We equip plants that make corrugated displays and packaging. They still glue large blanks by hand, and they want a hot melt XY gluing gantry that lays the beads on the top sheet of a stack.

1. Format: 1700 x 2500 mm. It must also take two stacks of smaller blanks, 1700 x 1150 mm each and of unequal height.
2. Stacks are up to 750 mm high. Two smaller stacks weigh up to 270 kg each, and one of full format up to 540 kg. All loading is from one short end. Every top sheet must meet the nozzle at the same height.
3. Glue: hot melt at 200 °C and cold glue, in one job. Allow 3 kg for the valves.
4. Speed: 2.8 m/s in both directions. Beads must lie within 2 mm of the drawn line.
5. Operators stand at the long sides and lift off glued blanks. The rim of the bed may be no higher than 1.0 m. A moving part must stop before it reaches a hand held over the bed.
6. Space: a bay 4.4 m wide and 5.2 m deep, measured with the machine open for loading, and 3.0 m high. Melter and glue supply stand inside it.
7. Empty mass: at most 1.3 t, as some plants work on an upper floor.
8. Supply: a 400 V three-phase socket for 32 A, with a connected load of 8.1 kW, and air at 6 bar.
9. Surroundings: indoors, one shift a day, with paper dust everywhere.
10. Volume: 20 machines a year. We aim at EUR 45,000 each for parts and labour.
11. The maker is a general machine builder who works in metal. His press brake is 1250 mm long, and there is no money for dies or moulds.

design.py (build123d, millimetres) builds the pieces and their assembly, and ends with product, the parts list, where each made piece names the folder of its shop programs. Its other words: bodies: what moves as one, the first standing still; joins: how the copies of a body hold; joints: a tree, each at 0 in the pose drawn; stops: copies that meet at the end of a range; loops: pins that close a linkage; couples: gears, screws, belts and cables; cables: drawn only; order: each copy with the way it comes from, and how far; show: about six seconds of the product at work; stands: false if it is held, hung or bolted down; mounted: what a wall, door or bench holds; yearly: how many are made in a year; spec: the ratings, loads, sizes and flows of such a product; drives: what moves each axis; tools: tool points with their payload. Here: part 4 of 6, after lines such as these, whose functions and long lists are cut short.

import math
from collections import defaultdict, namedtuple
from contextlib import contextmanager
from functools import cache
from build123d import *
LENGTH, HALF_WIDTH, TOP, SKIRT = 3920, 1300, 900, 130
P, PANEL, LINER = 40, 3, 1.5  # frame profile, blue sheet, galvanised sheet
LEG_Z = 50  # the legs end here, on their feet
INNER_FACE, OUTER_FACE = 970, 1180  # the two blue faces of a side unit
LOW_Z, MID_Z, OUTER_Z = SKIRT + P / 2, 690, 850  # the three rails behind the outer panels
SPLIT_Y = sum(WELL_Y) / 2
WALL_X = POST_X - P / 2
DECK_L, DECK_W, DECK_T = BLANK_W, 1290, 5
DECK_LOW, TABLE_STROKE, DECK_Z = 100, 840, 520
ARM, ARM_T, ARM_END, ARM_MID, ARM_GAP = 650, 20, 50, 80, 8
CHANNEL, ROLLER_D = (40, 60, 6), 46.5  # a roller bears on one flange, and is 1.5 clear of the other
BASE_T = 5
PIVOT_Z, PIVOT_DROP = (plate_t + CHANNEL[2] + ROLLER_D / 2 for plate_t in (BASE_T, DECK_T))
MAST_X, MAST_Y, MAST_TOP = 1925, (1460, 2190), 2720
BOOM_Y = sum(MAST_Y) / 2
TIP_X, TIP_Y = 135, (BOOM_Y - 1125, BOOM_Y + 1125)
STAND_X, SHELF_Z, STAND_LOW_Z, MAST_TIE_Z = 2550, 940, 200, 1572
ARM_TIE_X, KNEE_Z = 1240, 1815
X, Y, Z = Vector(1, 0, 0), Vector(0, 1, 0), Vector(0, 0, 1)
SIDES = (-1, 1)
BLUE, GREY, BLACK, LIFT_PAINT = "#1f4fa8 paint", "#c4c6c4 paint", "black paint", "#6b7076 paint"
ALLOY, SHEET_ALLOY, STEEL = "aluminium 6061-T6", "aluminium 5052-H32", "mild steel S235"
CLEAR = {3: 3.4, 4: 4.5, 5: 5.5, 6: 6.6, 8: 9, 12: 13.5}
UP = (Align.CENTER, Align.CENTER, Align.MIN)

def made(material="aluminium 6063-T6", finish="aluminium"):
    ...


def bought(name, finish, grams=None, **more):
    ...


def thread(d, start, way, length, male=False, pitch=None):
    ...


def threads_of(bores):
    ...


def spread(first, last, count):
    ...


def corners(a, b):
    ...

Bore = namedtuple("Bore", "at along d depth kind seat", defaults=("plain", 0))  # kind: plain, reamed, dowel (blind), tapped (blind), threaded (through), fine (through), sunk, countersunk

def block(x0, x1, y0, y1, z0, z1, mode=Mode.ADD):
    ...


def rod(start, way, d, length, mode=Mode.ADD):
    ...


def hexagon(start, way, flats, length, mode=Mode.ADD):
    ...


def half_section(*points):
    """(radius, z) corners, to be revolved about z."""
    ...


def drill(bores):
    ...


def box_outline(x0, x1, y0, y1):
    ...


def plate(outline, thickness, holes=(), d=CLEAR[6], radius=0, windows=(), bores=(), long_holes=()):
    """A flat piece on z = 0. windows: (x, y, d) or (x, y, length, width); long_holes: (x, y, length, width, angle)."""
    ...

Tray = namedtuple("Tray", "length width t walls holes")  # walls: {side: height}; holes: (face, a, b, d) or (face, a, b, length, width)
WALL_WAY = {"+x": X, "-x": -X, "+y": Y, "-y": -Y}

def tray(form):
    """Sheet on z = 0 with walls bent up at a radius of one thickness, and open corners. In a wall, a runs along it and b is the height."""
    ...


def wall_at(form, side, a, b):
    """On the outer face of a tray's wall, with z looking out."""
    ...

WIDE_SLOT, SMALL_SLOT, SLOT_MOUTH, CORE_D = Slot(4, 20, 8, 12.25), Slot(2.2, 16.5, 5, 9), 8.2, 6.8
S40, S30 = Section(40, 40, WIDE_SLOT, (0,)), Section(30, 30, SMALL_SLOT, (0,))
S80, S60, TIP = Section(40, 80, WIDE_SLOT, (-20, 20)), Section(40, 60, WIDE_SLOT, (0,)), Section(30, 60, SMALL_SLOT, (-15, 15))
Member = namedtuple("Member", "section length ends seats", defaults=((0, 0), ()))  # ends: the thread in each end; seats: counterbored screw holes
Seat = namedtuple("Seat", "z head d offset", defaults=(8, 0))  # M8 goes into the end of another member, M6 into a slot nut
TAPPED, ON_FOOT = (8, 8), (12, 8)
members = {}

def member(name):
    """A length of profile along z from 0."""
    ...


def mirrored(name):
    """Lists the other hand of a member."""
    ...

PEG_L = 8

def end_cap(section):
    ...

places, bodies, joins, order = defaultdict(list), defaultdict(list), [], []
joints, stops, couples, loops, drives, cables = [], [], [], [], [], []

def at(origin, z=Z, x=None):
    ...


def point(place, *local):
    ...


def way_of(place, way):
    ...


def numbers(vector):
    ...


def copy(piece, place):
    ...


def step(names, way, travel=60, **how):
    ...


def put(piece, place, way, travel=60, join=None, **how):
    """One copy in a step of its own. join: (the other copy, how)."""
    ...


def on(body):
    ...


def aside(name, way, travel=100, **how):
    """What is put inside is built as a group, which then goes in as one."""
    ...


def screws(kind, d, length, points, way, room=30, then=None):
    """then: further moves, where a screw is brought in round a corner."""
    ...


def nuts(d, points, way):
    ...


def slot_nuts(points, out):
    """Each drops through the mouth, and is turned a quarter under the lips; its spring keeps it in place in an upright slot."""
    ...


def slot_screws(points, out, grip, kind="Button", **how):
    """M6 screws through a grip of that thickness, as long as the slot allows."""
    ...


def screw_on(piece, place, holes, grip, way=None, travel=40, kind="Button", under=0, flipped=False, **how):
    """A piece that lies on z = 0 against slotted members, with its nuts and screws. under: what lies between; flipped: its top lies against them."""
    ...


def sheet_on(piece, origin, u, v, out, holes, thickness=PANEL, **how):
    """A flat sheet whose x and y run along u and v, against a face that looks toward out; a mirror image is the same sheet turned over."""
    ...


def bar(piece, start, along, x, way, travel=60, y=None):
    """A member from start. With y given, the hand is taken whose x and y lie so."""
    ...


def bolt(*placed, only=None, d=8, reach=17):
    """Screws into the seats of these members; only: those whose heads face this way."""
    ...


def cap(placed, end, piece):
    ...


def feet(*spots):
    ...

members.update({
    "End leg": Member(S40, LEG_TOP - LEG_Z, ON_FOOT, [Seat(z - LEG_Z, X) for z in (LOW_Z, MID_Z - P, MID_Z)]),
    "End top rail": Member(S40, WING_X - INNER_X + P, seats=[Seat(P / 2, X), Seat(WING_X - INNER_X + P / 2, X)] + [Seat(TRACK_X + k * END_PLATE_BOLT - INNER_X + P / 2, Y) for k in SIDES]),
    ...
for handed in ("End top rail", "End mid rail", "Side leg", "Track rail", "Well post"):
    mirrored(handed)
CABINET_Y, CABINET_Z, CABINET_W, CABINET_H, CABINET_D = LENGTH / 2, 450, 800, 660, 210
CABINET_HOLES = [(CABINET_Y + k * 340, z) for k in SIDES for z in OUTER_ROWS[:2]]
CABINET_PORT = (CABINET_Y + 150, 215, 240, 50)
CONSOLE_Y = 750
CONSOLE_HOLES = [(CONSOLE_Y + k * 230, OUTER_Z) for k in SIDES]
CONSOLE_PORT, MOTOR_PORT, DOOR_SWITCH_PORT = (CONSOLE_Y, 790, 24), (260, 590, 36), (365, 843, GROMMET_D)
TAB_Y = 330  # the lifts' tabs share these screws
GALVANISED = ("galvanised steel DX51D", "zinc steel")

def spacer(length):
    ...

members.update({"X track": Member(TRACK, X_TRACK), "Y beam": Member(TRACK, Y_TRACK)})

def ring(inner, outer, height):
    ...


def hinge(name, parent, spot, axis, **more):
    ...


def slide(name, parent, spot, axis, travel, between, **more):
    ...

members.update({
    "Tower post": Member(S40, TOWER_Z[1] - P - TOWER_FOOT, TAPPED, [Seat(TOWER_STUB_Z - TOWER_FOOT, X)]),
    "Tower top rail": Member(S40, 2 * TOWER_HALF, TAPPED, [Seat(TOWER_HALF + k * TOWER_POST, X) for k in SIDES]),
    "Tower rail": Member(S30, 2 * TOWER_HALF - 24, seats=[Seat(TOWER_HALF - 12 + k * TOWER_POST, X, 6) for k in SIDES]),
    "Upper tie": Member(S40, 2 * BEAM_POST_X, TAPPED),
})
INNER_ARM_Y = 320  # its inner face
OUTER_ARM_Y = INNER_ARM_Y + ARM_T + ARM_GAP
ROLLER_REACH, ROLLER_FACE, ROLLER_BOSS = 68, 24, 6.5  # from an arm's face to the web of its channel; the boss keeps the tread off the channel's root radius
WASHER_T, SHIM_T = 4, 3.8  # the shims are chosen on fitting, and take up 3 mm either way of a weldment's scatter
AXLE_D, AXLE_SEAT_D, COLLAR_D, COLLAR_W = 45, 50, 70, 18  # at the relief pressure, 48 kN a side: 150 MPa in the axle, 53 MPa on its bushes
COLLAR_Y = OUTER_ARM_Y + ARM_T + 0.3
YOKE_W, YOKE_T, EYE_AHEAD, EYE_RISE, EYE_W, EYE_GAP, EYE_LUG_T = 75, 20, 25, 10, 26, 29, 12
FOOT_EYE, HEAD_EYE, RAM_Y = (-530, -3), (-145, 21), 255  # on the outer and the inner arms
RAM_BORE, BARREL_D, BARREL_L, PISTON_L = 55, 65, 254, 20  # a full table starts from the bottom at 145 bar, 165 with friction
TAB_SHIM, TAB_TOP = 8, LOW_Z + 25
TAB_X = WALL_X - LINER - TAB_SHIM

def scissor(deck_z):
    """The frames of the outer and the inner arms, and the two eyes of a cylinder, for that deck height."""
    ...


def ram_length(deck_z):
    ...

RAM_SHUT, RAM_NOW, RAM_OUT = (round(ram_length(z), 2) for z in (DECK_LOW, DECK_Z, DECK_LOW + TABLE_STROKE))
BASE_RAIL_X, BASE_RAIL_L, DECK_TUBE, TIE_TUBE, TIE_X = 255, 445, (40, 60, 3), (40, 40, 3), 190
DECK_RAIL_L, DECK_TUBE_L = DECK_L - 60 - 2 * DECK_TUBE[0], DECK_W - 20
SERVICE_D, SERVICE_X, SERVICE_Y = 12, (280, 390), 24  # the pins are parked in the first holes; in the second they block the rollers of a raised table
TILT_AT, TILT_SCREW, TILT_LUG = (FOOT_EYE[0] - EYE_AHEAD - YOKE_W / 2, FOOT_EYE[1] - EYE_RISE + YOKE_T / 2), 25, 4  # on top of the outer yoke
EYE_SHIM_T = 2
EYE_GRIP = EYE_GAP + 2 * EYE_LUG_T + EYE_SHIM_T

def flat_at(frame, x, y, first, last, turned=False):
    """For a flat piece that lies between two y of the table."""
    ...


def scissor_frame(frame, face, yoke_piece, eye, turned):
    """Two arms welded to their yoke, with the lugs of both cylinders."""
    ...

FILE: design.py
def lift_table(name, y):
    origin = Pos(0, y, 0)
    outer, inner, foot, head = scissor(DECK_Z)
    outer, inner, foot, head = origin * outer, origin * inner, foot + Y * y, head + Y * y
    outer_body, inner_body, pivot_z = f"{name} outer arms", f"{name} inner arms", DECK_Z - PIVOT_DROP
    lug_in, lug_out = INNER_ARM_Y - ARM_GAP, OUTER_ARM_Y + ARM_T + ARM_GAP
    rail_y, rail_z, tube_x = INNER_ARM_Y - ROLLER_REACH - CHANNEL[2], DECK_Z - DECK_T - CHANNEL[1] / 2, (DECK_RAIL_L + DECK_TUBE[0]) / 2
    tabs = [at((s * TAB_X, y + k * TAB_Y, 0), -X * s, -Y * s) for s in SIDES for k in SIDES]

    def pin(piece, frame, x, side, way, into, then=()):
        return put(piece, at(point(frame, x, 0, -side), way), None, path=[numbers(way * 110), *then], join=(into, "press"))

    def under_deck(end):
        return [(0, 0, -80), (end * 500, 0, 0)]

    def washers(kinds, frame, x, side, s, way, **how):
        """A thrust washer and its shims, in the gap that begins at that side."""
        for piece, offset in zip(kinds, (0.1, 0.1 + WASHER_T)):
            put(piece, at(point(frame, x, 0, -s * (side + offset)), Y * s), way, 90, **how)

    def bushes(frame, face, s, arm):
        for piece, x in (("Pivot bush", -ARM), ("Axle bush", 0)):
            put(piece, flat_at(frame, x, 0, s * face, s * (face + ARM_T)), Y * s, join=(arm, "press"))

    with aside(f"{name} lift", Z, 1000):
        with aside(f"{name} base", Z):
            base = put("Lift base", origin, Z)
            base_lugs = [put("Pivot lug", flat_at(at((-ARM, y, PIVOT_Z), -Y, X), 0, 0, s * lug_out, s * (lug_out + ARM_T)), Z, join=(base, "weld")) for s in SIDES]
            rails = [put("Base rail", at((BASE_RAIL_X, y + s * rail_y, BASE_T + CHANNEL[1] / 2), X, -Z * s), Z, join=(base, "weld")) for s in SIDES]
            for place in tabs:
                put("Lift tab", place, Z, join=(base, "weld"))
            rests = [put("Deck rest", Pos(a, y + b, BASE_T), Z, join=(base, "weld")) for a, b in corners(tube_x, OUTER_ARM_Y + 30)]
        for s, rail in zip(SIDES, rails):
            put("Service pin", Pos(SERVICE_X[0], y + s * (rail_y + SERVICE_Y), BASE_T + CHANNEL[1]), Z, 70, join=(rail, "rests"))
        with aside(outer_body, Z), on(outer_body):
            outer_arms = list(scissor_frame(outer, OUTER_ARM_Y, "Outer yoke", FOOT_EYE, False))
            for s, arm in zip(SIDES, outer_arms):
                bushes(outer, OUTER_ARM_Y, s, arm)
            tilt = at(point(outer, *TILT_AT, 0), way_of(outer, Y), way_of(outer, X))
            put("Tilt sensor", tilt, way_of(outer, Y))
            screws("Button", 4, 10, [point(tilt, 0, k * TILT_SCREW, TILT_LUG) for k in SIDES], way_of(outer, Y))
        for s, lug in zip(SIDES, base_lugs):
            washers(("Thrust washer", "Pivot shim"), outer, -ARM, OUTER_ARM_Y + ARM_T, s, way_of(outer, Y))
            pin("Pivot pin", outer, -ARM, s * (lug_out + ARM_T), Y * s, lug)
        with aside(inner_body, Z, 600), on(inner_body):
            inner_arms = list(scissor_frame(inner, INNER_ARM_Y, "Inner yoke", HEAD_EYE, True))
            for s, arm in zip(SIDES, inner_arms):
                bushes(inner, INNER_ARM_Y, s, arm)
        with on(outer_body):
            for s in SIDES:
                washers(("Axle washer", "Axle shim"), outer, 0, INNER_ARM_Y + ARM_T, s, Z)
            put("Scissor axle", outer, Y, 800)
            for s in SIDES:
                collar = at(point(outer, 0, 0, -s * COLLAR_Y), Y * s, Z)
                put("Axle collar", collar, Y * s)
                put("Collar screw", collar * at((AXLE_D / 2 + 11.98, 0, COLLAR_W / 2), X), Z, 30)
        with on(inner_body):
            for s, arm in zip(SIDES, inner_arms):
                put("Lift roller", at(point(inner, ARM, 0, -s * (INNER_ARM_Y - SHIM_T - 0.3)), -Y * s), X, 200)
                put("Pivot shim", at(point(inner, ARM, 0, -s * (INNER_ARM_Y - 0.1)), -Y * s), X, 200)
                pin("Roller pin", inner, ARM, s * (INNER_ARM_Y + ARM_T), Y * s, arm)
        along = (head - foot).normalized()
        for s in SIDES:
            side = Y * (s * RAM_Y)
            barrel_body, rod_body = (f"{name} {'near' if s < 0 else 'far'} {part}" for part in ("barrel", "ram"))
            with on(barrel_body):
                barrel = copy("Ram barrel", at(foot + side, -Y, along))
            with on(rod_body):
                ram = copy("Ram rod", at(head + side, -Y, along))
            step([barrel, ram], Vector(-along.Z, 0, along.X), 90)
            for body, eye in ((outer_body, foot), (inner_body, head)):
                with on(body):
                    end = at(eye + side - Y * (s * (EYE_GAP / 2 + EYE_LUG_T)), Y * s)
                    eye_pin = put("Eye pin", end * Rot(180, 0, 0), -Y * s, 80)
                    put("Eye shim", end * Pos(0, 0, EYE_GRIP - EYE_SHIM_T), Y * s, 12)
                    put("Circlip", end * Pos(0, 0, EYE_GRIP + 0.35), Y * s, 10, join=(eye_pin, "snap"))
            hinge(barrel_body, outer_body, foot + side, Y, range=[-20, 20])
            slide(rod_body, barrel_body, head + side, along, (round(RAM_SHUT - RAM_NOW, 2), round(RAM_OUT - RAM_NOW, 2)), [[barrel, ram]] * 2)
            loops.append({"between": [inner_body, rod_body], "at": numbers(head + side), "axis": [0, 1, 0]})
        with aside(f"{name} deck", Z), on(name):
            deck = put("Deck", Pos(0, y, DECK_Z - DECK_T) * Rot(0, 0, 180 * (y > SPLIT_Y)), Z)
            deck_lugs = [put("Pivot lug", flat_at(at((-ARM, y, pivot_z), -Y, -X), 0, 0, s * lug_in, s * (lug_in - ARM_T)), -Z, join=(deck, "weld")) for s in SIDES]
            for s in SIDES:
                put("Deck rail", at((-DECK_RAIL_L / 2, y + s * (OUTER_ARM_Y + ARM_T + ROLLER_REACH + CHANNEL[2]), rail_z), X, Z * s), -Z, join=(deck, "weld"))
            tubes = [put("Deck tube", at((s * tube_x, y - DECK_TUBE_L / 2, rail_z), Y, X), -Z, join=(deck, "weld")) for s in SIDES]
        for s, lug, arm in zip(SIDES, deck_lugs, outer_arms):
            with on(name):
                washers(("Thrust washer", "Pivot shim"), inner, -ARM, lug_in, s, None, path=[(-70, 0, 0), *under_deck(-1)])
                pin("Pivot pin", inner, -ARM, s * (lug_in - ARM_T), -Y * s, lug, under_deck(-1))
            with on(outer_body):
                put("Lift roller", at(point(outer, ARM, 0, -s * (OUTER_ARM_Y + ARM_T + SHIM_T + 0.3)), Y * s), None, path=[[120, 0, 0], [0, -s * 120, 0], [0, 0, -100]])
                put("Pivot shim", at(point(outer, ARM, 0, -s * (OUTER_ARM_Y + ARM_T + 0.1)), Y * s), None, path=under_deck(1))
                pin("Roller pin", outer, ARM, s * OUTER_ARM_Y, -Y * s, arm, under_deck(1))
    step([copy("Tab shim", place * Pos(0, 0, -TAB_SHIM)) for place in tabs], Z, TOP)
    for s in SIDES:
        slot_screws([Vector(s * WALL_X, y + k * TAB_Y, LOW_Z) for k in SIDES], -X * s, LINER + TAB_SHIM + BASE_T, then=[(0, 0, 150), (0, -LENGTH, 0)])
    hinge(outer_body, "frame", point(outer, -ARM, 0, 0), Y, range=[-23, 20])
    hinge(inner_body, outer_body, outer.position, Y, range=[-40, 45])
    loops.append({"between": ["frame", inner_body], "type": "slot", "at": numbers(point(inner, ARM, 0, 0)), "axis": [0, 1, 0], "along": [1, 0, 0]})
    loops.append({"between": [name, outer_body], "type": "slot", "at": numbers(point(outer, ARM, 0, 0)), "axis": [0, 1, 0], "along": [1, 0, 0]})
    loops.append({"between": [inner_body, name], "at": numbers(point(inner, -ARM, 0, 0)), "axis": [0, 1, 0]})
    slide(name, "frame", (0, y, DECK_Z), Z, (DECK_LOW - DECK_Z, DECK_LOW + TABLE_STROKE - DECK_Z), [[tubes[0], rests[0]], [barrel, ram]])
    drives.append({"joint": name, "by": [barrel, ram], "rated": lift_force(180), "peak": lift_force(200), "speed": 40, "brake": True})  # check valves hold it
    return deck


def lift_force(bars):
    """What two cylinders give at the deck where their lever is least, at the bottom."""
    return round(2 * math.pi * (RAM_BORE / 2) ** 2 * bars / 10 * (ram_length(DECK_LOW + 1) - ram_length(DECK_LOW)), -1)


# ================================================================ boom and melter stand
MAST_HALF, RAIL = S60.h / 2, S30.w
BOOM_Z, TOP_TIE_Z, STAND_TIE_Z = MAST_TOP - MAST_HALF, MAST_TOP - 17, STAND_LOW_Z - P
SHELF_X0, SHELF_X1 = MAST_X + MAST_HALF, STAND_X + MAST_HALF
MELTER_X, TANK_X, SHELF_PITCH = 2135, 2330, 300
ARM_X0 = TIP_X + TIP.h / 2
KNEE_RUN = MAST_TOP - S60.h - KNEE_Z
STAY_RUN, MAST_GAP = STAND_X + 2 - SHELF_X0, MAST_Y[1] - MAST_Y[0] - P
DIAGONAL_Z = 215
SHELF_STATIONS = (MELTER_X - SHELF_PITCH / 2, MELTER_X + SHELF_PITCH / 2, TANK_X + SHELF_PITCH / 2)


def brace(run):
    """At 45 degrees, between two connectors."""
    return Member(S30, round(run * math.sqrt(2) - RAIL, 2), TAPPED)


members.update({
    "Mast post": Member(S60, MAST_TOP - LEG_Z, (12, 0), [Seat(z - LEG_Z, X) for z in (STAND_TIE_Z, MAST_TIE_Z, TOP_TIE_Z)] + [Seat(BOOM_Z - LEG_Z, Y)] + [Seat(z - LEG_Z, -Y) for z in (STAND_LOW_Z, SHELF_Z)]),
    "Stand leg": Member(S60, SHELF_Z - RAIL / 2 - LEG_Z, ON_FOOT, [Seat(STAND_TIE_Z - LEG_Z, X), Seat(STAND_LOW_Z - LEG_Z, Y)]),
    "Mast tie": Member(S30, MAST_GAP, TAPPED),
    "Shelf side rail": Member(S30, SHELF_X1 - SHELF_X0, (8, 0), [Seat(x - SHELF_X0, X) for x in SHELF_STATIONS] + [Seat(STAND_X - SHELF_X0, Y)]),
    "Stand low rail": Member(S30, STAND_X - MAST_X - S60.h, TAPPED, [Seat(TANK_X + k * SHELF_PITCH / 2 - SHELF_X0, X) for k in SIDES]),
    "Shelf rail": Member(S30, MAST_Y[1] - MAST_Y[0] - RAIL, TAPPED),
    "Mast rail": Member(S30, MAST_GAP + 2 * P, seats=[Seat(z, X, 6) for z in (P / 2, MAST_GAP + 1.5 * P)]),
    "Boom arm": Member(S60, MAST_X - MAST_HALF - ARM_X0, TAPPED, [Seat(ARM_TIE_X - ARM_X0, X)]),
    "Tip rail": Member(TIP, TIP_Y[1] - TIP_Y[0], seats=[Seat(y - TIP_Y[0], Y) for y in MAST_Y]),
    "Knee brace": brace(KNEE_RUN),
    "Stand stay": brace(STAY_RUN),
    "Mast diagonal": brace(MAST_GAP),
})
mirrored("Mast post")
mirrored("Stand leg")
mirrored("Shelf side rail")

@made()
def make_mast_post():
    return member("Mast post")


@made()
def make_mast_post_mirrored():
    return mirror(make_mast_post(), Plane.XZ)


@made()
def make_stand_leg():
    return member("Stand leg")


@made()
def make_stand_leg_mirrored():
    return mirror(make_stand_leg(), Plane.XZ)


@made()
def make_mast_tie():
    return member("Mast tie")


@made()
def make_shelf_side_rail():
    return member("Shelf side rail")


@made()
def make_shelf_side_rail_mirrored():
    return mirror(make_shelf_side_rail(), Plane.XZ)


@made()
def make_stand_low_rail():
    return member("Stand low rail")


@made()
def make_shelf_rail():
    return member("Shelf rail")


@made()
def make_mast_rail():
    return member("Mast rail")


@made()
def make_boom_arm():
    return member("Boom arm")


@made()
def make_tip_rail():
    return member("Tip rail")


@made()
def make_knee_brace():
    return member("Knee brace")


@made()
def make_stand_stay():
    return member("Stand stay")


@made()
def make_mast_diagonal():
    return member("Mast diagonal")


DIAMOND_W, DIAMOND_FLANK, PEG_LEAD = 5, 30, 0.5  # a peg's width along the line of the core bores, its flanks' angle, and its lead-in


@bought("profile end cap 30 x 60", "black plastic", 6, material="PA6")
def make_tip_cap():  # the round peg locates it; the diamond peg keeps it from turning, and leaves room for the pitch of the core bores
    across = DIAMOND_W / math.tan(math.radians(DIAMOND_FLANK))
    with BuildPart() as part:
        add(end_cap(TIP))
        chamfer(part.edges().group_by(Axis.Z)[0], PEG_LEAD)
        with BuildSketch():
            with Locations((0, TIP.cores[1])):
                Circle(CORE_D)
                Polygon((across / 2, 0), (0, DIAMOND_W / 2), (-across / 2, 0), (0, -DIAMOND_W / 2), align=None, mode=Mode.SUBTRACT)
        extrude(amount=PEG_L, dir=-Z, mode=Mode.SUBTRACT)
    return part.part


CONNECTOR_HOLE, CONNECTOR_T, BRACE_WAY = 15, 4, Vector(-1, 0, 1).normalized()


@bought("die-cast 45 degree connector 30 x 30", "black paint", 45, material="zinc")
def make_brace_connector():  # its brace leaves along BRACE_WAY
    corner = RAIL / math.sqrt(2)
    with BuildPart() as part:
        with BuildSketch(Plane.XZ):
            Polygon((-corner, 0), (22, 0), (22, CONNECTOR_T), (4, corner), (0, corner), align=None)
        extrude(amount=RAIL / 2, both=True)
        rod(BRACE_WAY * (RAIL / 2 - CONNECTOR_T), -BRACE_WAY, 14.5, RAIL, Mode.SUBTRACT)
        rod(BRACE_WAY * (RAIL / 2), -BRACE_WAY, CLEAR[8], CONNECTOR_T, Mode.SUBTRACT)
        rod((CONNECTOR_HOLE, 0, 0), Z, CLEAR[6], CONNECTOR_T, Mode.SUBTRACT)
        rod((CONNECTOR_HOLE, 0, CONNECTOR_T), Z, 11.5, RAIL, Mode.SUBTRACT)
    return part.part


GUSSET, GUSSET_T = 172, 5
GUSSET_HOLES = [(MAST_X, MAST_TOP - z) for z in (70, 135)] + [(MAST_X - x, BOOM_Z) for x in (52, 100)]


@made(STEEL, BLACK)
def make_gusset():
    x, z = MAST_X + MAST_HALF, MAST_TOP
    return plate([(x, z), (x - GUSSET, z), (x - GUSSET, z - 20), (x - 20, z - GUSSET), (x, z - GUSSET)], GUSSET_T, GUSSET_HOLES, radius=3)


FLOOR_BRACKET_Z = (70, 105)
FLOOR_BRACKET = Tray(70, P, 4, {"-x": 120}, [("floor", 12, 0, 12)] + [("-x", 0, z, CLEAR[6]) for z in FLOOR_BRACKET_Z])


@made(STEEL, BLACK)
def make_floor_bracket():  # takes an M10 floor anchor, which keeps the boom from tipping
    return tray(FLOOR_BRACKET)


SHELF_T, SHELF_HOLES, UNIT_HOLES = 4, corners(SHELF_PITCH / 2, 270), corners(90, 190)


@made(STEEL, BLACK)
def make_shelf_plate():
    return plate(box_outline(-SHELF_PITCH / 2 - 15, SHELF_PITCH / 2 + 15, -300, 300), SHELF_T, SHELF_HOLES + UNIT_HOLES, radius=6)


UNIT_TAPS = [Bore((x, y, 0), Z, 6, 14, "tapped") for x, y in UNIT_HOLES]
MELTER_Y, MELTER_PORT = 1815, Vector(-172, 215, 182)


@cache
def cowl(y0, y1, low, high, foot, crown, radius):
    """Part of the melter's case, narrower at the top."""
    with BuildPart() as part:
        for z, half, back in ((low, foot, 0), (high, crown, 14)):
            with BuildSketch(Plane.XY.offset(z)):
                with Locations((0, (y0 + y1) / 2)):
                    RectangleRounded(2 * half, y1 - y0 - 2 * back, 30)
        loft()
        fillet(part.edges().group_by(Axis.Z)[-1], radius)
    return part.part


@bought("hot melt unit, 4 litres, 230 V 3680 W, 200 C, with piston pump, filter, Pt100 and cut-out", "#18181a plastic", 37000, material="aluminium", threads=threads_of(UNIT_TAPS))
def make_melter():
    tank, pump = cowl(-305, -40, 50, 425, 158, 128, 24), cowl(-70, 300, 30, 395, 152, 124, 22)
    with BuildPart() as part:
        block(-125, 125, -270, 280, 0, 52)
        add([tank, pump])
        with BuildSketch(Plane.YZ.offset(-190)):  # hose manifold
            Polygon((170, 30), (285, 30), (290, 90), (345, 150), (345, MELTER_PORT.Z - 12), (170, MELTER_PORT.Z - 12), align=None)
        extrude(amount=120)
        hexagon(MELTER_PORT, -Z, 19, 14)
        rod((-190, 240, 45), -X, 24, 14)  # drain valve
        for y in (200, 255):  # spare hose ports
            hexagon((-190, y, 105), -X, 16, 6)
        block(-193, -190, 190, 320, 132, 160)  # cover of the filter
        rod((0, -310, 325), -Y, 16, 4)  # lock of the door
        block(-85, 85, -309, -290, 52, 72)  # switch panel
        block(-100, 100, -310, -290, 75, 335)  # door of the electrics
        block(-95, 95, -265, -85, 420, 430)  # tank lid
        block(140, 166, -20, 230, 110, 290)  # keypad
        with Locations([(-157, -170, z) for z in spread(90, 170, 5)]):  # vents
            Box(26, 120, 6, align=UP, mode=Mode.SUBTRACT)
        drill(UNIT_TAPS)
    return part.part


TANK_H, PUMP_TAPS = 580, [Bore((k * 60, -170, 580), -Z, 6, 12, "tapped") for k in SIDES]
SUCTION_D, SUCTION_FOOT = 10, 40  # the pump's suction hose, and the height of its open end
SUCTION_PORT = Bore((116, -232, TANK_H), -Z, SUCTION_D + 1, SUCTION_FOOT)


@bought("cold glue tank, 60 litres", "#18181a plastic", 7000, material="HDPE", threads=threads_of(UNIT_TAPS + PUMP_TAPS))
def make_glue_tank():
    with BuildPart() as part:
        with BuildSketch():
            RectangleRounded(276, 600, 14)
        extrude(amount=TANK_H)
        block(-132, 132, -294, 294, 24, TANK_H - 22, Mode.SUBTRACT)
        rod((0, 150, TANK_H), Z, 150, 16)  # filler cap
        drill([*UNIT_TAPS, *PUMP_TAPS, SUCTION_PORT])
    return part.part


@bought("air-driven diaphragm glue pump with regulator, 6 bar", "#9aa6b8 paint", 2500, material="aluminium")
def make_glue_pump():
    with BuildPart() as part:
        block(-75, 75, -45, 45, 0, 6)
        rod((0, -70, 42), Y, 74, 140)
        for k in SIDES:
            rod((0, k * 52, 44), Y * k, 88, 20)
        block(-25, 25, -25, 25, 60, 92)
        drill([Bore((k * 60, 0, 0), Z, CLEAR[6], 6) for k in SIDES])
    return part.part


BALANCER, BALANCER_R, BALANCER_DROP = "spring balancer 1.5 to 3 kg, 2.5 m rope with eye, stud M6", 52, 100
ROPE_OUT, ROPE_D, ROPE_EYE_R, ROPE_END = Vector(34, 0, -BALANCER_DROP - 61), 3, 8, 30


@bought(BALANCER, "#d4d4d0 plastic", 600, material="PA6-GF30", threads=[thread(6, (0, 0, 0), Z, 8, True)])
def make_balancer():
    with BuildPart() as part:
        with BuildSketch(Plane.XZ):
            with Locations((0, -BALANCER_DROP)):
                Circle(BALANCER_R)
        extrude(amount=24, both=True)
        fillet(part.edges().filter_by(GeomType.CIRCLE), 12)
        rod((0, -28, -BALANCER_DROP), Y, 34, 56)  # spring adjuster
        block(-8, 8, -6, 6, 6 - BALANCER_DROP + BALANCER_R - 12, -44)
        with Locations(Plane.XZ * Pos(0, -26)):
            Torus(19, 3)
        hexagon((0, 0, 0), -Z, 13, 8)
        rod((0, 0, 0), Z, 6, 8)
        rod(ROPE_OUT, Z, 18, 36)  # rope guide
        rod(ROPE_OUT, Z, ROPE_D + 3, 20, Mode.SUBTRACT)
    return part.part


GLIDER_L, GLIDER_NECK, TROLLEY_STOP_L, TROLLEY_STOP_T = 60, 8, 20, 3
GLIDER_TAP = Bore((0, 0, -GLIDER_NECK), Z, 6, GLIDER_NECK + 8, "threaded")


@bought("slot glider, slot 8, 60 long, with a brass thread M6", "black plastic", 9, material="acetal (POM)", threads=threads_of([GLIDER_TAP]))
def make_slot_glider():  # it hangs on the lips of a slot whose mouth is at z = 0
    lip = SMALL_SLOT.lip
    half = [(3.9, -GLIDER_NECK), (3.9, lip), (7.8, lip), (7.8, SMALL_SLOT.wall - 0.2), (4.6, 8)]
    with BuildPart() as part:
        with BuildSketch(Plane.XZ):
            Polygon(*half, *[(-x, z) for x, z in half[::-1]], align=None)
        extrude(amount=GLIDER_L / 2, both=True)
        drill([GLIDER_TAP])
    return part.part


@bought("end stop for a slot glider", "grey plastic", 2, material="PA6")
def make_trolley_stop():
    return plate(box_outline(-8, 8, -TROLLEY_STOP_L / 2, TROLLEY_STOP_L / 2), TROLLEY_STOP_T, [(0, 0)], radius=2)


COIL_R, COIL_BEND, COIL_TURNS, COIL_ANGLE, COIL_WIRE = 37, 230, 11, 66, 4


@bought("hose support spring, bore 70 x 265", "zinc steel", 190, material="spring steel")
def make_hose_coil():  # bent over the hose; the crown of its middle line is at the origin
    points = []
    for k in range(8 * COIL_TURNS + 1):
        turn, bend = k * math.pi / 4 + math.pi, math.radians(COIL_ANGLE * (k / (8 * COIL_TURNS) - 0.5))
        reach = COIL_BEND + COIL_R * math.cos(turn)
        points.append((reach * math.sin(bend), COIL_R * math.sin(turn), reach * math.cos(bend) - COIL_BEND))
    with BuildPart() as part:
        with BuildLine() as wire:
            Spline(points)
        with BuildSketch(Plane(wire.line @ 0, z_dir=wire.line % 0)):
            Circle(COIL_WIRE / 2)
        sweep(path=wire.line, is_frenet=True)
    return part.part


SPRING_HOLES, SPRING_Z, SPRING_L, SPRING_FOOT_T = [(k * 52, 0) for k in SIDES], -85, 265, 4
SPRING_OUT = COIL_R + SPRING_FOOT_T - 1


@bought("hose support spring, bore 70 x 265, on a foot", "zinc steel", 280, material="spring steel")
def make_hose_guide():  # it stands along y, before its foot
    with BuildPart() as part:
        with BuildLine() as wire:
            Helix(SPRING_L / COIL_TURNS, SPRING_L, COIL_R, center=(0, SPRING_Z, SPRING_OUT), direction=Y)
        with BuildSketch(Plane(wire.line @ 0, z_dir=wire.line % 0)):
            Circle(COIL_WIRE / 2)
        sweep(path=wire.line, is_frenet=True)
        add(plate(box_outline(-62, 62, -14, 14), SPRING_FOOT_T, SPRING_HOLES, radius=3))
    return part.part


def fit_brace(piece, low, low_face, high, high_face):
    """low, high: where the brace's line meets the two faces."""
    low, high = Vector(low), Vector(high)
    along = (high - low).normalized()
    ends = [at(spot, face, (face - way * math.sqrt(2)).normalized()) for spot, face, way in ((low, low_face, along), (high, high_face, -along))]
    for place in ends:
        slot_nuts([point(place, CONNECTOR_HOLE, 0, 0)], way_of(place, Z))
    side = along.cross(low_face).normalized()
    with aside(f"{piece.lower()} {len(places[piece]) + 1}", side if low_face.dot(high_face) < -0.5 else (low_face + high_face).normalized()):
        bar(piece, low + along * (RAIL / 2), along, side, Z)
        for place in ends:
            out = -way_of(place, BRACE_WAY)
            put("Brace connector", place, out)
            screws("Button", 8, 20, [point(place, BRACE_WAY * (RAIL / 2 - CONNECTOR_T))], out)
    for place in ends:
        slot_screws([point(place, CONNECTOR_HOLE, 0, 0)], way_of(place, Z), CONNECTOR_T)


COILS = [Pos(1925, BOOM_Y, 2290) * Rot(0, 43, 0), Pos(1220.5, BOOM_Y, 2425), Pos(308, 2012, 2259) * Rot(0, -43, 0)]
HANGERS = [Pos(x, coil.position.Y - ROPE_OUT.X * math.sin(math.radians(turn)), z - RAIL / 2) * Rot(0, 0, turn)
           for coil, (x, z, turn) in zip(COILS, [(MAST_X, TOP_TIE_Z, -110), (ARM_TIE_X, BOOM_Z, 125), (TIP_X + 15, BOOM_Z - GLIDER_NECK, -20)])]
ROPE_RANGES = {"mast rope": (-100, 400), "arm rope": (0, 600), "tip rope": (-150, 700)}
TROLLEY_STOP_Y = (TIP_Y[0] + 25, TIP_Y[1] - 25)
SPRING_AT = at((MAST_X - RAIL / 2, BOOM_Y, MAST_TIE_Z), -X, -Y)


def rope_end():
    """The eye and ferrule of a balancer's rope. The wire that lies in the eye is at the origin."""
    middle = ROPE_EYE_R - (ROPE_D + COIL_WIRE) / 2 - 0.05
    with BuildPart() as part:
        with Locations(Plane.XZ * Pos(0, middle)):
            Torus(ROPE_EYE_R, ROPE_D / 2)
        rod((0, 0, ROPE_END), -Z, 7, ROPE_END - middle - ROPE_EYE_R + 1)
        with Locations((0, 0, ROPE_END)):
            Sphere(6)  # rope stop
    return part.part


@bought(BALANCER, "blackened steel", material="steel")
def make_mast_rope():
    return rope_end()


@bought(BALANCER, "blackened steel", material="steel")
def make_arm_rope():
    return rope_end()


@bought(BALANCER, "blackened steel", material="steel")
def make_tip_rope():
    return rope_end()


def trolley():
    """The tip balancer follows the bridge along the tip rail."""
    spot = HANGERS[2].position + Z * GLIDER_NECK
    with on("trolley"):
        glider = put("Slot glider", Pos(spot), Y, TIP_Y[1] - spot.Y + GLIDER_L)
    ends = [screw_on("Trolley stop", at((spot.X, y, spot.Z), -Z, X), [(0, 0)], TROLLEY_STOP_T) for y in TROLLEY_STOP_Y]
    travel = [round(y - e * (TROLLEY_STOP_L + GLIDER_L) / 2 - spot.Y, 2) for e, y in zip(SIDES, TROLLEY_STOP_Y)]
    slide("trolley", "frame", spot, Y, travel, [[glider, end] for end in ends], holds_by="load")


def balancers():
    """The ropes pay out as the head draws the hose, and their springs take it up again."""
    for hanger, coil, parent, (name, travel) in zip(HANGERS, COILS, ("frame", "frame", "trolley"), ROPE_RANGES.items()):
        mouth, crown = point(hanger, ROPE_OUT), point(coil, 0, 0, COIL_R)
        up = (mouth - crown).normalized()
        if parent == "frame":
            slot_nuts([hanger.position], -Z)
        with on(parent):
            balancer = copy("Balancer", hanger)
        with on(name):
            rope = copy(name.capitalize(), at(crown, up, Y.cross(up)))
            step([balancer, rope], -Z, 30)
            put("Hose coil", coil, None, join=(rope, "linked"), along=rope)
        joints.append({"name": name, "type": "cord", "on": parent, "moves": name, "at": numbers(mouth), "axis": numbers(-Z), "range": list(travel), "holds_by": [balancer, rope]})
        cable(ROPE_D, "blackened steel", [(parent, mouth, -up), (name, crown + up * ROPE_END, -up)])

def boom():
    with aside("boom", X, 2500):
        for x, z in [(MAST_X, STAND_TIE_Z), (MAST_X, MAST_TIE_Z), (MAST_X, TOP_TIE_Z), (STAND_X, STAND_TIE_Z), (ARM_TIE_X, BOOM_Z)]:
            bar("Mast tie", (x, MAST_Y[0] + P / 2, z), Y, X, Z)
        for x, z in [(x, SHELF_Z) for x in SHELF_STATIONS] + [(TANK_X + k * SHELF_PITCH / 2, STAND_LOW_Z) for k in SIDES]:
            bar("Shelf rail", (x, MAST_Y[0] + RAIL / 2, z), Y, X, X, 40)
        for e, y in zip(SIDES, MAST_Y):
            out = Y * e
            with aside(f"boom side {e}", out):
                side = [bar("Stand low rail", (SHELF_X0, y, STAND_LOW_Z), X, out, Z)]
                side.append(bar("Mast post", (MAST_X, y, LEG_Z), Z, out, -X, y=X))
                side.append(bar("Stand leg", (STAND_X, y, LEG_Z), Z, out, X, y=X))
                side.append(bar("Shelf side rail", (SHELF_X0, y, SHELF_Z), X, out, Z, y=Z))
                cap(side[-1], 1, "Small cap")
                side.append(bar("Boom arm", (ARM_X0, y, BOOM_Z), X, out, Z))
                for way in (X, -X, Z):
                    bolt(*side, only=way)
                fit_brace("Knee brace", (MAST_X - MAST_HALF, y, KNEE_Z), -X, (MAST_X - MAST_HALF - KNEE_RUN, y, MAST_TOP - S60.h), -Z)
                fit_brace("Stand stay", (SHELF_X0 + STAY_RUN, y, SHELF_Z + RAIL / 2), Z, (SHELF_X0, y, SHELF_Z + RAIL / 2 + STAY_RUN), X)
                feet((MAST_X, y), (STAND_X, y))
                for x, way in ((MAST_X - MAST_HALF, -X), (SHELF_X1, X)):
                    spots = [Vector(x, y, z) for z in FLOOR_BRACKET_Z]
                    slot_nuts(spots, way)
                    put("Floor bracket", at(Vector(x, y) + way * (FLOOR_BRACKET.length / 2), Z, way), way)
                    slot_screws(spots, way, FLOOR_BRACKET.t)
            bolt(*side, only=out)
            sheet_on("Gusset", (0, y + e * P / 2, 0), X, Z, out, GUSSET_HOLES, GUSSET_T)
        fit_brace("Mast diagonal", (MAST_X, MAST_Y[0] + P / 2, DIAGONAL_Z), Y, (MAST_X, MAST_Y[1] - P / 2, DIAGONAL_Z + MAST_GAP), -Y)
        slot_nuts([Vector(MAST_X - MAST_HALF, y, SHELF_Z + 22) for y in MAST_Y], -X)
        rail = bar("Mast rail", (MAST_X - MAST_HALF - RAIL / 2, MAST_Y[0] - P / 2, SHELF_Z + 22), Y, -X, -X)
        bolt(rail, d=6)
        tip = bar("Tip rail", (TIP_X, TIP_Y[0], BOOM_Z), Y, -Z, -X)
        bolt(tip)
        trolley()
        for end in (0, 1):
            cap(rail, end, "Small cap")
            cap(tip, end, "Tip cap")
        for piece, x, y, z in (("Glue tank", TANK_X, MELTER_Y - 15, STAND_LOW_Z), ("Melter", MELTER_X, MELTER_Y, SHELF_Z)):
            shelf = Pos(x, y, z + RAIL / 2)
            spots = [point(shelf, a, b, 0) for a, b in SHELF_HOLES]
            slot_nuts(spots, Z)
            put("Shelf plate", shelf, None, path=[(0, 0, 25), (700, 0, 0)])
            slot_screws(spots, Z, SHELF_T, then=[(700, 0, 0)])
            put(piece, shelf * Pos(0, 0, SHELF_T), None, path=[(0, 0, 25), (900, 0, 0)])
            screws("Button", 6, 16, [point(shelf, a, b, 0) for a, b in UNIT_HOLES], -Z, then=[(0, 0, -60 if piece == "Glue tank" else -4), (900, 0, 0)])
            if piece == "Glue tank":
                pump = shelf * Pos(0, PUMP_TAPS[0].at[1], SHELF_T + TANK_H)
                put("Glue pump", pump, None, path=[(0, 0, 3), (0, -400, 0)])
                screws("Button", 6, 16, [point(pump, b.at[0], 0, 6) for b in PUMP_TAPS], Z)
        screw_on("Hose guide", SPRING_AT, SPRING_HOLES, SPRING_FOOT_T)
        screw_on("Earth clamp", EARTH_CLAMPS["boom"], [(0, 0)], EARTH_CLAMP_T)
        balancers()


# ================================================================ control cabinet: x along the machine, y up, z out of the right side unit
CABINET_AT = at((OUTER_FACE, CABINET_Y, CABINET_Z), X, Y)
CABINET_FIXINGS = [(y - CABINET_Y, z - CABINET_Z) for y, z in CABINET_HOLES]
CABINET_WINDOW = (CABINET_PORT[0] - CABINET_Y, CABINET_PORT[1] - CABINET_Z, *CABINET_PORT[2:])
GLANDS, GLAND_OUT, FAN_AT, FAN_HOLES, MAIN_SWITCH_AT = (-300, -250, -200), 110, (-190, 115), corners(52.5, 52.5), (190, 120)
CABINET = Tray(CABINET_W, CABINET_H, LINER, dict.fromkeys(WALL_WAY, CABINET_D - 15), [
    *[("floor", a, b, CLEAR[6]) for a, b in CABINET_FIXINGS], ("floor", *CABINET_WINDOW),
    *[("-y", a, GLAND_OUT, 20.5) for a in GLANDS],
    ("-x", *FAN_AT, 112), *[("-x", FAN_AT[0] + a, FAN_AT[1] + b, CLEAR[4]) for a, b in FAN_HOLES], ("-x", *MAIN_SWITCH_AT, 22.5),
    *[("+x", a, 110, 6, 100) for a in spread(130, 270, 11)]])
DOOR_LAMPS = [(-40, 60), (40, 60), (-40, -10), (40, -10), (0, 130)]
LOCK_X, LOCK_Y = 26.5, (-312, 312)


def cabinet_door_form(holes=()):
    return Tray(CABINET_W / 2 - 1, CABINET_H, LINER, dict.fromkeys(WALL_WAY, 15), [("floor", CABINET_W / 4 + 0.5 - LOCK_X, y, CLEAR[6]) for y in LOCK_Y] + [("floor", a, b, 22.5) for a, b in holes])


CABINET_DOOR, LAMP_DOOR = cabinet_door_form(), cabinet_door_form(DOOR_LAMPS)
SHEET_STEEL = "steel DC01"


@made(SHEET_STEEL, GREY)
def make_cabinet():
    return tray(CABINET)


@made(SHEET_STEEL, GREY)
def make_cabinet_door():
    return tray(CABINET_DOOR)


@made(SHEET_STEEL, GREY)
def make_lamp_door():
    return tray(LAMP_DOOR)


LOCK_TAB_T, LOCK_TAB_H, LOCK_TAB_SEAT = 12, 32, (-8, 13)
LOCK_TAPS = [Bore((0, 0, LOCK_TAB_T / 2), -Y, 6, 13, "tapped")]


@made(STEEL, GREY)
def make_lock_tab():  # the door's sheet is screwed onto its face at y = 0; its step clears the door's rim, and its foot is welded to the wall
    (near, far), wall = LOCK_TAB_SEAT, CABINET_H / 2 - LINER - LOCK_Y[1]
    return plate([(near, 0), (near, -LOCK_TAB_H), (wall, -LOCK_TAB_H), (wall, -LOCK_TAB_H / 2), (far, -LOCK_TAB_H / 2), (far, 0)], LOCK_TAB_T, bores=LOCK_TAPS)


HINGE_PIN_OUT = 6


def hinge_half(pin):
    """Upright along y; its flat is welded on at x = 0, toward z for the door's half."""
    with BuildPart() as part:
        rod((HINGE_PIN_OUT, -30 * pin, 0), Y, 10, 29.9)
        block(0, 3, -30 * pin, 29.9 - 30 * pin, *((-12, 0) if pin else (0, 11)))
        rod((HINGE_PIN_OUT, -1, 0), Y, 5 if pin else 5.1, 22 if pin else 24, Mode.ADD if pin else Mode.SUBTRACT)
    return part.part


CABINET_HINGE = "weld-on lift-off hinge 60 x 10"


@bought(CABINET_HINGE + ", right", GREY, material="steel")
def make_hinge_pin():
    return hinge_half(True)


@bought(CABINET_HINGE + ", right", GREY, material="steel")
def make_hinge_eye():
    return hinge_half(False)


@bought(CABINET_HINGE + ", left", GREY, material="steel")
def make_hinge_pin_mirrored():
    return mirror(hinge_half(True), Plane.YZ)


@bought(CABINET_HINGE + ", left", GREY, material="steel")
def make_hinge_eye_mirrored():
    return mirror(hinge_half(False), Plane.YZ)


PLATE_RISE = 23
PLATE_DEPTH = LINER + PLATE_RISE + PANEL
PLATE_AT = CABINET_AT * Pos(0, 0, PLATE_DEPTH)


@made(ALLOY)
def make_plate_spacer():
    return spacer(PLATE_RISE)


@bought("cable entry sleeve 240 x 50", "black rubber", 45, material="TPE")
def make_port_sleeve():  # lines the edges of the mounting plate, the cabinet and the panel; its barb catches behind the panel
    length, width = CABINET_PORT[2:]
    with BuildPart() as part:
        for more, z, deep in ((3, 0, 2), (0, 0, -PLATE_DEPTH - PANEL), (0.6, -PLATE_DEPTH - PANEL, -2)):
            with BuildSketch(Plane.XY.offset(z)):
                RectangleRounded(length + 2 * more, width + 2 * more, 5 + more)
                RectangleRounded(length - 4, width - 4, 3, mode=Mode.SUBTRACT)
            extrude(amount=deep)
    return part.part


STUD_FLANGE, LUG_T, EARTH_CLAMP_T = 1, 2, 6


@bought("weld stud ISO 13918 M6 x 16, copper plated, masked from the coat", "copper", material="steel", threads=[thread(6, (0, 0, 16), -Z, 16 - STUD_FLANGE, True)])
def make_earth_stud():
    with BuildPart() as part:
        rod((0, 0, 0), Z, 11, STUD_FLANGE)
        rod((0, 0, 0), Z, 6, 16)
    return part.part


@bought("ring terminal M6, 6 mm2, with toothed washer", "zinc steel", 3, material="copper")
def make_earth_lug():
    with BuildPart() as part:
        rod((0, 0, 0), Z, 12, LUG_T)
        block(0, 14, -3, 3, 0, LUG_T)
        rod((11, 0, 3), X, 6, 10)
        rod((0, 0, 0), Z, 6.4, LUG_T, Mode.SUBTRACT)
    return part.part


@bought("earthing terminal for slotted profile, 6 mm2, with teeth that cut the anodising", "brass", 15, material="brass")
def make_earth_clamp():  # its lead leaves along +y
    return plate(box_outline(-8, 8, -9, 20), EARTH_CLAMP_T, [(0, 0)], radius=2)


# name: (x, y, width, height, depth)
SCREWED = {"X servo drive": (-250, 185, 70, 170, 150), "Y servo drive": (-160, 185, 55, 170, 140), "Mains filter": (-70, 185, 55, 130, 60), "Braking resistor": (10, 185, 40, 160, 25)}
RAILS = [(190, 190), (-190, 0), (190, 0), (-190, -150)]
RAIL_L, RAIL_HOLE = 280, 130
CLIPPED = {"Power supply": (115, 190, 62, 125, 120), "Motion controller": (230, 190, 150, 100, 75), "Breakers": (-272, 0, 108, 85, 70), "Drive contactor": (-188, 0, 45, 78, 85),
           "Pump contactor": (-136, 0, 45, 78, 85), "Valve contactor": (-84, 0, 45, 78, 85), "Valve terminals": (65, 0, 26, 60, 48), "Safety controller": (118, 0, 68, 100, 110),
           "Input terminals": (235, 0, 140, 60, 48), "Residual current breaker": (-290, -150, 72, 85, 70), "Power terminals": (-155, -150, 180, 60, 48)}
BOARD_XY, BOARD_L, BOARD_W, BOARD_T, BOARD_HOLES, STANDOFF = (120, -140), 100, 70, 1.6, corners(45, 30), 12
PLATE_TAPS = [Bore((x, y + k * (h / 2 + 8), PANEL), -Z, 4, PANEL, "threaded") for x, y, w, h, d in SCREWED.values() for k in SIDES] + [Bore((x + k * RAIL_HOLE, y, PANEL), -Z, 4, PANEL, "threaded") for x, y in RAILS for k in SIDES]
STANDOFF_HOLES = [Bore((BOARD_XY[0] + x, BOARD_XY[1] + y, PANEL), -Z, 4.2, PANEL) for x, y in BOARD_HOLES]


@made(*GALVANISED)
def make_mounting_plate():
    return plate(box_outline(-360, 360, -312, 288), PANEL, CABINET_FIXINGS, radius=5, windows=[CABINET_WINDOW], bores=PLATE_TAPS + STANDOFF_HOLES)


def screwed_device(name, fins=0):
    _, _, w, h, d = SCREWED[name]
    with BuildPart() as part:
        block(-w / 2, w / 2, -h / 2, h / 2, 0, d)
        block(-w / 2, w / 2, -h / 2 - 15, h / 2 + 15, 0, 3)
        if fins:
            with Locations([(7 - w / 2, 0, 10 + 10 * k) for k in range(fins)]):
                Box(14, h, 6, align=UP, mode=Mode.SUBTRACT)
        drill([Bore((0, k * (h / 2 + 8), 0), Z, CLEAR[4], 3) for k in SIDES])
    return part.part


@bought("servo drive 230 V 750 W, 16 A peak, with safe stop 1 and safe torque off", "#30343a plastic", 1500, material="PC")
def make_x_servo_drive():
    return screwed_device("X servo drive", 7)


@bought("servo drive 230 V 400 W, 9 A peak, with safe stop 1 and safe torque off", "#30343a plastic", 1100, material="PC")
def make_y_servo_drive():
    return screwed_device("Y servo drive", 6)


@bought("mains filter 250 V 16 A", "zinc steel", 500, material="steel")
def make_mains_filter():
    return screwed_device("Mains filter")


@bought("braking resistor 50 ohm 100 W with thermal cut-out", "aluminium", 300, material="aluminium")
def make_braking_resistor():
    return screwed_device("Braking resistor")


@bought("mounting rail EN 60715 35 x 7.5", "zinc steel", material="steel")
def make_mounting_rail():
    with BuildPart() as part:
        block(-RAIL_L / 2, RAIL_L / 2, -13.5, 13.5, 0, 7.5)
        block(-RAIL_L / 2, RAIL_L / 2, -17.5, 17.5, 6.5, 7.5)
        block(-RAIL_L / 2, RAIL_L / 2, -12.5, 12.5, 1, 7.5, Mode.SUBTRACT)
        drill([Bore((k * RAIL_HOLE, 0, 0), Z, CLEAR[4], 1) for k in SIDES])
    return part.part


def clipped_device(name, poles=1):
    """Its two sprung hooks catch under the rail's lips."""
    _, _, w, h, d = CLIPPED[name]
    with BuildPart() as part:
        block(-w / 2, w / 2, -h / 2, h / 2, 7.5, 0.7 * d)
        block(-w / 2, w / 2, -h / 4, h / 4, 7.5, d)
        for k in SIDES:
            block(-w / 2, w / 2, k * 17.55, k * 18.8, 4.5, 7.5)
            block(-w / 2, w / 2, k * 17, k * 18.8, 4.5, 6.45)
        if poles > 1:
            with Locations([(x, 0, 0.7 * d - 3) for x in spread(-w / 2, w / 2, poles + 1)[1:-1]]):
                Box(1, h, d, align=UP, mode=Mode.SUBTRACT)
    return part.part


@bought("power supply 230 V to 24 V 10 A 240 W", "aluminium", 900, material="aluminium")
def make_power_supply():
    return clipped_device("Power supply")


@bought("motion controller 24 V 12 W, two axes, 32 inputs and outputs, two analogue inputs, modem", "#d8d8d2 plastic", 550, material="PC")
def make_motion_controller():
    return clipped_device("Motion controller", 4)


@bought("circuit breakers (fuses) 400 V: 3 x C10, 1 x C25, 1 x C16, 1 x C6", "#e8e8e4 plastic", 700, material="PA6")
def make_breakers():
    return clipped_device("Breakers", 6)


@bought("residual current breaker 400 V 40 A, four poles, type B, 30 mA", "#e8e8e4 plastic", 450, material="PA6")
def make_residual_current_breaker():
    return clipped_device("Residual current breaker")


@bought("safety contactor 400 V 18 A, coil 24 V", "#8d949c plastic", 380, material="PA6")
def make_drive_contactor():
    return clipped_device("Drive contactor", 3)


@bought("contactor with overload relay 400 V 9 A, coil 24 V", "#8d949c plastic", 380, material="PA6")
def make_pump_contactor():
    return clipped_device("Pump contactor", 3)


@bought("safety contactor 24 V 10 A, two contacts in series, force-guided, coil 24 V", "#c0281e plastic", 300, material="PA6")
def make_valve_contactor():
    return clipped_device("Valve contactor", 3)


@bought("terminal strip 24 V, 4 double ways", "#e8761c plastic", 60, material="PA6")
def make_valve_terminals():
    return clipped_device("Valve terminals", 4)


@bought("two-channel safety controller 24 V 5 W, with instant and delayed outputs", "#e0b010 plastic", 400, material="PC")
def make_safety_controller():
    return clipped_device("Safety controller", 3)


@bought("terminal strip 24 V, 24 ways", "#a8acb0 plastic", 300, material="PA6")
def make_input_terminals():
    return clipped_device("Input terminals", 12)


@bought("terminal strip 400 V 32 A with earth terminals, 22 ways", "#a8acb0 plastic", 400, material="PA6")
def make_power_terminals():
    return clipped_device("Power terminals", 11)


@made("FR4", "#1c6b38 plastic")
def make_valve_board():  # switches the glue valves and the head lift
    return plate(box_outline(-BOARD_L / 2, BOARD_L / 2, -BOARD_W / 2, BOARD_W / 2), BOARD_T, BOARD_HOLES, 3.2)


@bought(f"STANDOFF M3x{STANDOFF}", "zinc steel")
def make_standoff():
    return ring(3, 4.2, STANDOFF)


def panel_part(d, pitch, length=12):
    return [thread(d, (0, 0, 0), -Z, length, True, pitch)]


def bezel(d, head, high, behind, body=None):
    """A part for a round panel hole, with its face at z = 0."""
    with BuildPart() as part:
        revolve(half_section((0, -behind), (d / 2 - 1, -behind), (d / 2 - 1, -12), (d / 2, -12), (d / 2, 0), (head / 2, 0), (head / 2, high - 2), (head / 2 - 2, high), (0, high)), Axis.Z)
        if body:
            body()
    return part.part


@bought("push button 22 mm, 24 V, lit", "#2f8f46 plastic", 25, material="PC", threads=panel_part(22, 1))
def make_push_button():
    return bezel(22, 29, 9, 40)


@bought("joystick 22 mm, 24 V, four ways", "black plastic", 70, material="PA6", threads=panel_part(22, 1))
def make_joystick():
    def lever():
        rod((0, 0, 0), Z, 8, 30)
        with Locations((0, 0, 34)):
            Sphere(11)
    return bezel(22, 36, 10, 55, lever)


@bought("main switch 400 V 32 A, three poles, 22 mm", "#c0281e plastic", 130, material="PA6", threads=panel_part(22, 1))
def make_main_switch():
    return bezel(22, 64, 12, 60, lambda: block(-6, 6, -28, 28, 12, 32))


@bought("lock nut M22 x 1", "black plastic", 4, material="PA6", threads=[thread(22, (0, 0, 0), Z, 6, pitch=1)])
def make_button_nut():
    with BuildPart() as part:
        hexagon((0, 0, 0), Z, 27, 6)
        rod((0, 0, 0), Z, 22, 6, Mode.SUBTRACT)
    return part.part


@bought("cable gland M20 x 1.5, 6 to 13", "grey plastic", 10, material="PA6", threads=panel_part(20, 1.5, 10))
def make_gland():
    with BuildPart() as part:
        hexagon((0, 0, 0), Z, 24, 18)
        rod((0, 0, -10), Z, 20, 36)
        rod((0, 0, -10), Z, 12.2, 36, Mode.SUBTRACT)
    return part.part


@bought("lock nut M20 x 1.5", "grey plastic", 3, material="PA6", threads=[thread(20, (0, 0, 0), Z, 6, pitch=1.5)])
def make_gland_nut():
    with BuildPart() as part:
        hexagon((0, 0, 0), Z, 26, 6)
        rod((0, 0, 0), Z, 20, 6, Mode.SUBTRACT)
    return part.part


FAN_TAPS = [Bore((x, y, 0), Z, 4, 12, "tapped") for x, y in FAN_HOLES]


@bought("filter fan 120 mm, 24 V 4 W, with finger guard", "grey plastic", 220, material="PBT-GF30", threads=threads_of(FAN_TAPS))
def make_fan():
    with BuildPart() as part:
        block(-60, 60, -60, 60, 0, 32)
        with BuildSketch():
            with Locations([(0, y) for y in spread(-44, 44, 9)]):
                Rectangle(84, 7)
        extrude(amount=32, mode=Mode.SUBTRACT)
        drill(FAN_TAPS)
    return part.part


def panel_mount(piece, place, nut="Button nut", behind=70):
    out = way_of(place, Z)
    put(piece, place, out, behind)
    put(nut, place * at((0, 0, -LINER), -Z), -out, behind)


def cabinet():
    front = CABINET_D - 15
    hinges = {k: [CABINET_AT * Pos(k * CABINET_W / 2, y, front) for y in (-220, 220)] for k in SIDES}
    hand = {-1: " mirrored", 1: ""}
    with aside("cabinet", X):
        with aside("cabinet shell", X):
            shell = put("Cabinet", CABINET_AT, X)
            for k, y in zip(SIDES, LOCK_Y):
                for j in SIDES:
                    put("Lock tab", CABINET_AT * at((j * LOCK_X - k * LOCK_TAB_T / 2, y, CABINET_D - LINER), X * k, Y * k), X, join=(shell, "weld"))
                for place in hinges[k]:
                    put("Hinge pin" + hand[k], place, Y * k, join=(shell, "weld"))
            put("Earth stud", EARTH_AT, Z, 30, join=(shell, "weld"))
        put("Earth lug", EARTH_AT * Pos(0, 0, STUD_FLANGE), Z, 25)
        nuts(6, [point(EARTH_AT, 0, 0, STUD_FLANGE + LUG_T)], Z)
        step([copy("Plate spacer", CABINET_AT * Pos(x, y, LINER)) for x, y in CABINET_FIXINGS], X, 250)
        with aside("switchgear", None, path=[(0, 0, 12), (300, 0, 0)]):
            panel = put("Mounting plate", PLATE_AT * Pos(0, 0, -PANEL), X)
            for b in STANDOFF_HOLES:
                put("Standoff", PLATE_AT * Pos(*b.at[:2], -PANEL), -X, 20, join=(panel, "press"))
            board = PLATE_AT * Pos(*BOARD_XY, STANDOFF - PANEL)
            put("Valve board", board, X)
            screws("Cap", 3, 6, [point(board, x, y, BOARD_T) for x, y in BOARD_HOLES], X)
            for name, (x, y, w, h, d) in SCREWED.items():
                put(name, PLATE_AT * Pos(x, y, 0), X)
                screws("Button", 4, 8, [point(PLATE_AT, x, y + k * (h / 2 + 8), 3) for k in SIDES], X)
            for x, y in RAILS:
                rail = put("Mounting rail", PLATE_AT * Pos(x, y, 0), X)
                screws("Button", 4, 6, [point(PLATE_AT, x + k * RAIL_HOLE, y, 1) for k in SIDES], X)
                for name, (a, b, *_) in CLIPPED.items():
                    if b == y and abs(a - x) < RAIL_L / 2:
                        put(name, PLATE_AT * Pos(a, b, 0), X, join=(rail, "snap"))
        for a in GLANDS:
            panel_mount("Gland", CABINET_AT * wall_at(CABINET, "-y", a, GLAND_OUT), "Gland nut", 20)
        panel_mount("Main switch", CABINET_AT * wall_at(CABINET, "-x", *MAIN_SWITCH_AT), behind=65)
        fan = CABINET_AT * wall_at(CABINET, "-x", *FAN_AT)
        put("Fan", fan * at((0, 0, -LINER), -Z, X), X, 200)
        screws("Button", 4, 10, [point(fan, x, y, 0) for x, y in FAN_HOLES], -Y)
    slot_screws([Vector(OUTER_FACE - PANEL, y, z) for y, z in CABINET_HOLES], X, PANEL + PLATE_DEPTH, room=200)
    put("Port sleeve", PLATE_AT * Pos(*CABINET_WINDOW[:2], 0), X, 200, join=("Cabinet panel-1", "snap"))
    for k in SIDES:
        place = CABINET_AT * at((k * (CABINET_W / 4 + 0.5), 0, CABINET_D), -Z, -X * k)
        swing = {"at": numbers(point(hinges[k][0], k * HINGE_PIN_OUT, 0, 0)), "axis": [0, 0, k], "angle": 45}  # it is hung on its pins ajar
        with aside(f"cabinet door {k}", None, path=[(0, 0, 25), (200, 0, 0)], turn=swing):
            leaf = put("Lamp door" if k < 0 else "Cabinet door", place, X)
            for spot in hinges[k]:
                put("Hinge eye" + hand[k], spot, Y * k, join=(leaf, "weld"))
            for a, b in DOOR_LAMPS * (k < 0):
                panel_mount("Push button", place * at((a, b, 0), -Z))
        screws("Button", 6, 12, [point(CABINET_AT, k * LOCK_X, y, CABINET_D) for y in LOCK_Y], X)


EARTH_AT = at(point(CABINET_AT, -140, LINER - CABINET_H / 2, GLAND_OUT), Z, Y)

# ================================================================ console: its top is the floor of a tray, with z down
CONSOLE_L, CONSOLE_W, CONSOLE_H, CONSOLE_TOP = 600, 200, 115, 875
CONSOLE_AT = at((OUTER_FACE + CONSOLE_W / 2, CONSOLE_Y, CONSOLE_TOP), -Z, Y)
BUTTONS, JOYSTICK, SCREEN, SCREEN_STUDS = [(a, b) for a in spread(60, 240, 4) for b in (-40, 40)], (-255, 0), (-105, 0, 176, 126), corners(96, 55)
BOTTOM_LIP, CLINCH_HOLE = 20, 5.4
CONSOLE = Tray(CONSOLE_L, CONSOLE_W, LINER, dict.fromkeys(WALL_WAY, CONSOLE_H), [
    *[("floor", a, b, 22.5) for a, b in (*BUTTONS, JOYSTICK)], ("floor", *SCREEN), *[("floor", SCREEN[0] + a, b, CLEAR[4]) for a, b in SCREEN_STUDS],
    *[("-y", y - CONSOLE_Y, CONSOLE_TOP - z, CLEAR[6]) for y, z in CONSOLE_HOLES], ("-y", 0, CONSOLE_TOP - CONSOLE_PORT[1], CONSOLE_PORT[2]),
    *[(side, b, CONSOLE_H - 12, CLEAR[4]) for side in ("-x", "+x") for b in (-60, 60)]])
CONSOLE_BOTTOM = Tray(CONSOLE_L - 2 * LINER, CONSOLE_W - 2 * LINER - 1, LINER, {"-x": BOTTOM_LIP, "+x": BOTTOM_LIP}, [(side, b, 12, CLINCH_HOLE) for side in ("-x", "+x") for b in (-60, 60)])


@made(SHEET_STEEL, GREY)
def make_console():
    return tray(CONSOLE)


@made(SHEET_STEEL, GREY)
def make_console_bottom():
    return tray(CONSOLE_BOTTOM)


@bought("CLINCH M4", "zinc steel")
def make_clinch_nut():
    with BuildPart() as part:
        rod((0, 0, 0), Z, 7.9, 2)
        rod((0, 0, 0), -Z, CLINCH_HOLE, 0.9)
        rod((0, 0, -1), Z, 4, 3, Mode.SUBTRACT)
    return part.part


@bought("touch screen panel 7 inch, 24 V 8 W", "#22262c plastic", 650, material="PC", threads=[thread(4, (a, b, 0), -Z, 10, True) for a, b in SCREEN_STUDS])
def make_touch_screen():
    with BuildPart() as part:
        with BuildSketch():
            RectangleRounded(206, 146, 6)
        extrude(amount=6)
        block(-77, 77, -45, 45, 5.5, 6, Mode.SUBTRACT)
        block(-86, 86, -61, 61, -38, 0)
        for a, b in SCREEN_STUDS:
            rod((a, b, 0), -Z, 4, 10)
    return part.part


def console():
    with aside("console", X):
        put("Console", CONSOLE_AT, Z)
        for piece, spots in (("Push button", BUTTONS), ("Joystick", [JOYSTICK])):
            for a, b in spots:
                panel_mount(piece, CONSOLE_AT * at((a, b, 0), -Z))
        screen = CONSOLE_AT * at((SCREEN[0], 0, 0), -Z, X)
        put("Touch screen", screen, Z)
        nuts(4, [point(screen, a, b, -LINER) for a, b in SCREEN_STUDS], -Z)
    slot_screws([Vector(OUTER_FACE - PANEL, y, z) for y, z in CONSOLE_HOLES], X, PANEL + LINER, room=3, then=[(0, 0, -150)])
    bottom = CONSOLE_AT * at((0, 0, CONSOLE_H), -Z, X)
    with aside("console bottom", None, path=[(0, 0, -25), (300, 0, 0)]):
        lid = put("Console bottom", bottom, -Z)
        for side, a, b, _ in CONSOLE_BOTTOM.holes:
            place = bottom * wall_at(CONSOLE_BOTTOM, side, a, b) * at((0, 0, -LINER), -Z)
            put("Clinch nut", place, way_of(place, Z), 10, join=(lid, "press"))
    for k in SIDES:
        screws("Button", 4, 8, [point(CONSOLE_AT, k * CONSOLE_L / 2, b, CONSOLE_H - 12) for b in (-60, 60)], Y * k)


# ================================================================ stop boxes, sensors, air and oil
STOP_BOX, STOP_BOX_SEAT = (112, 78, 50), 6
MUSHROOM_AT, SMALL_BUTTONS = (-6, -10), [(20, 21), (20, -8)]
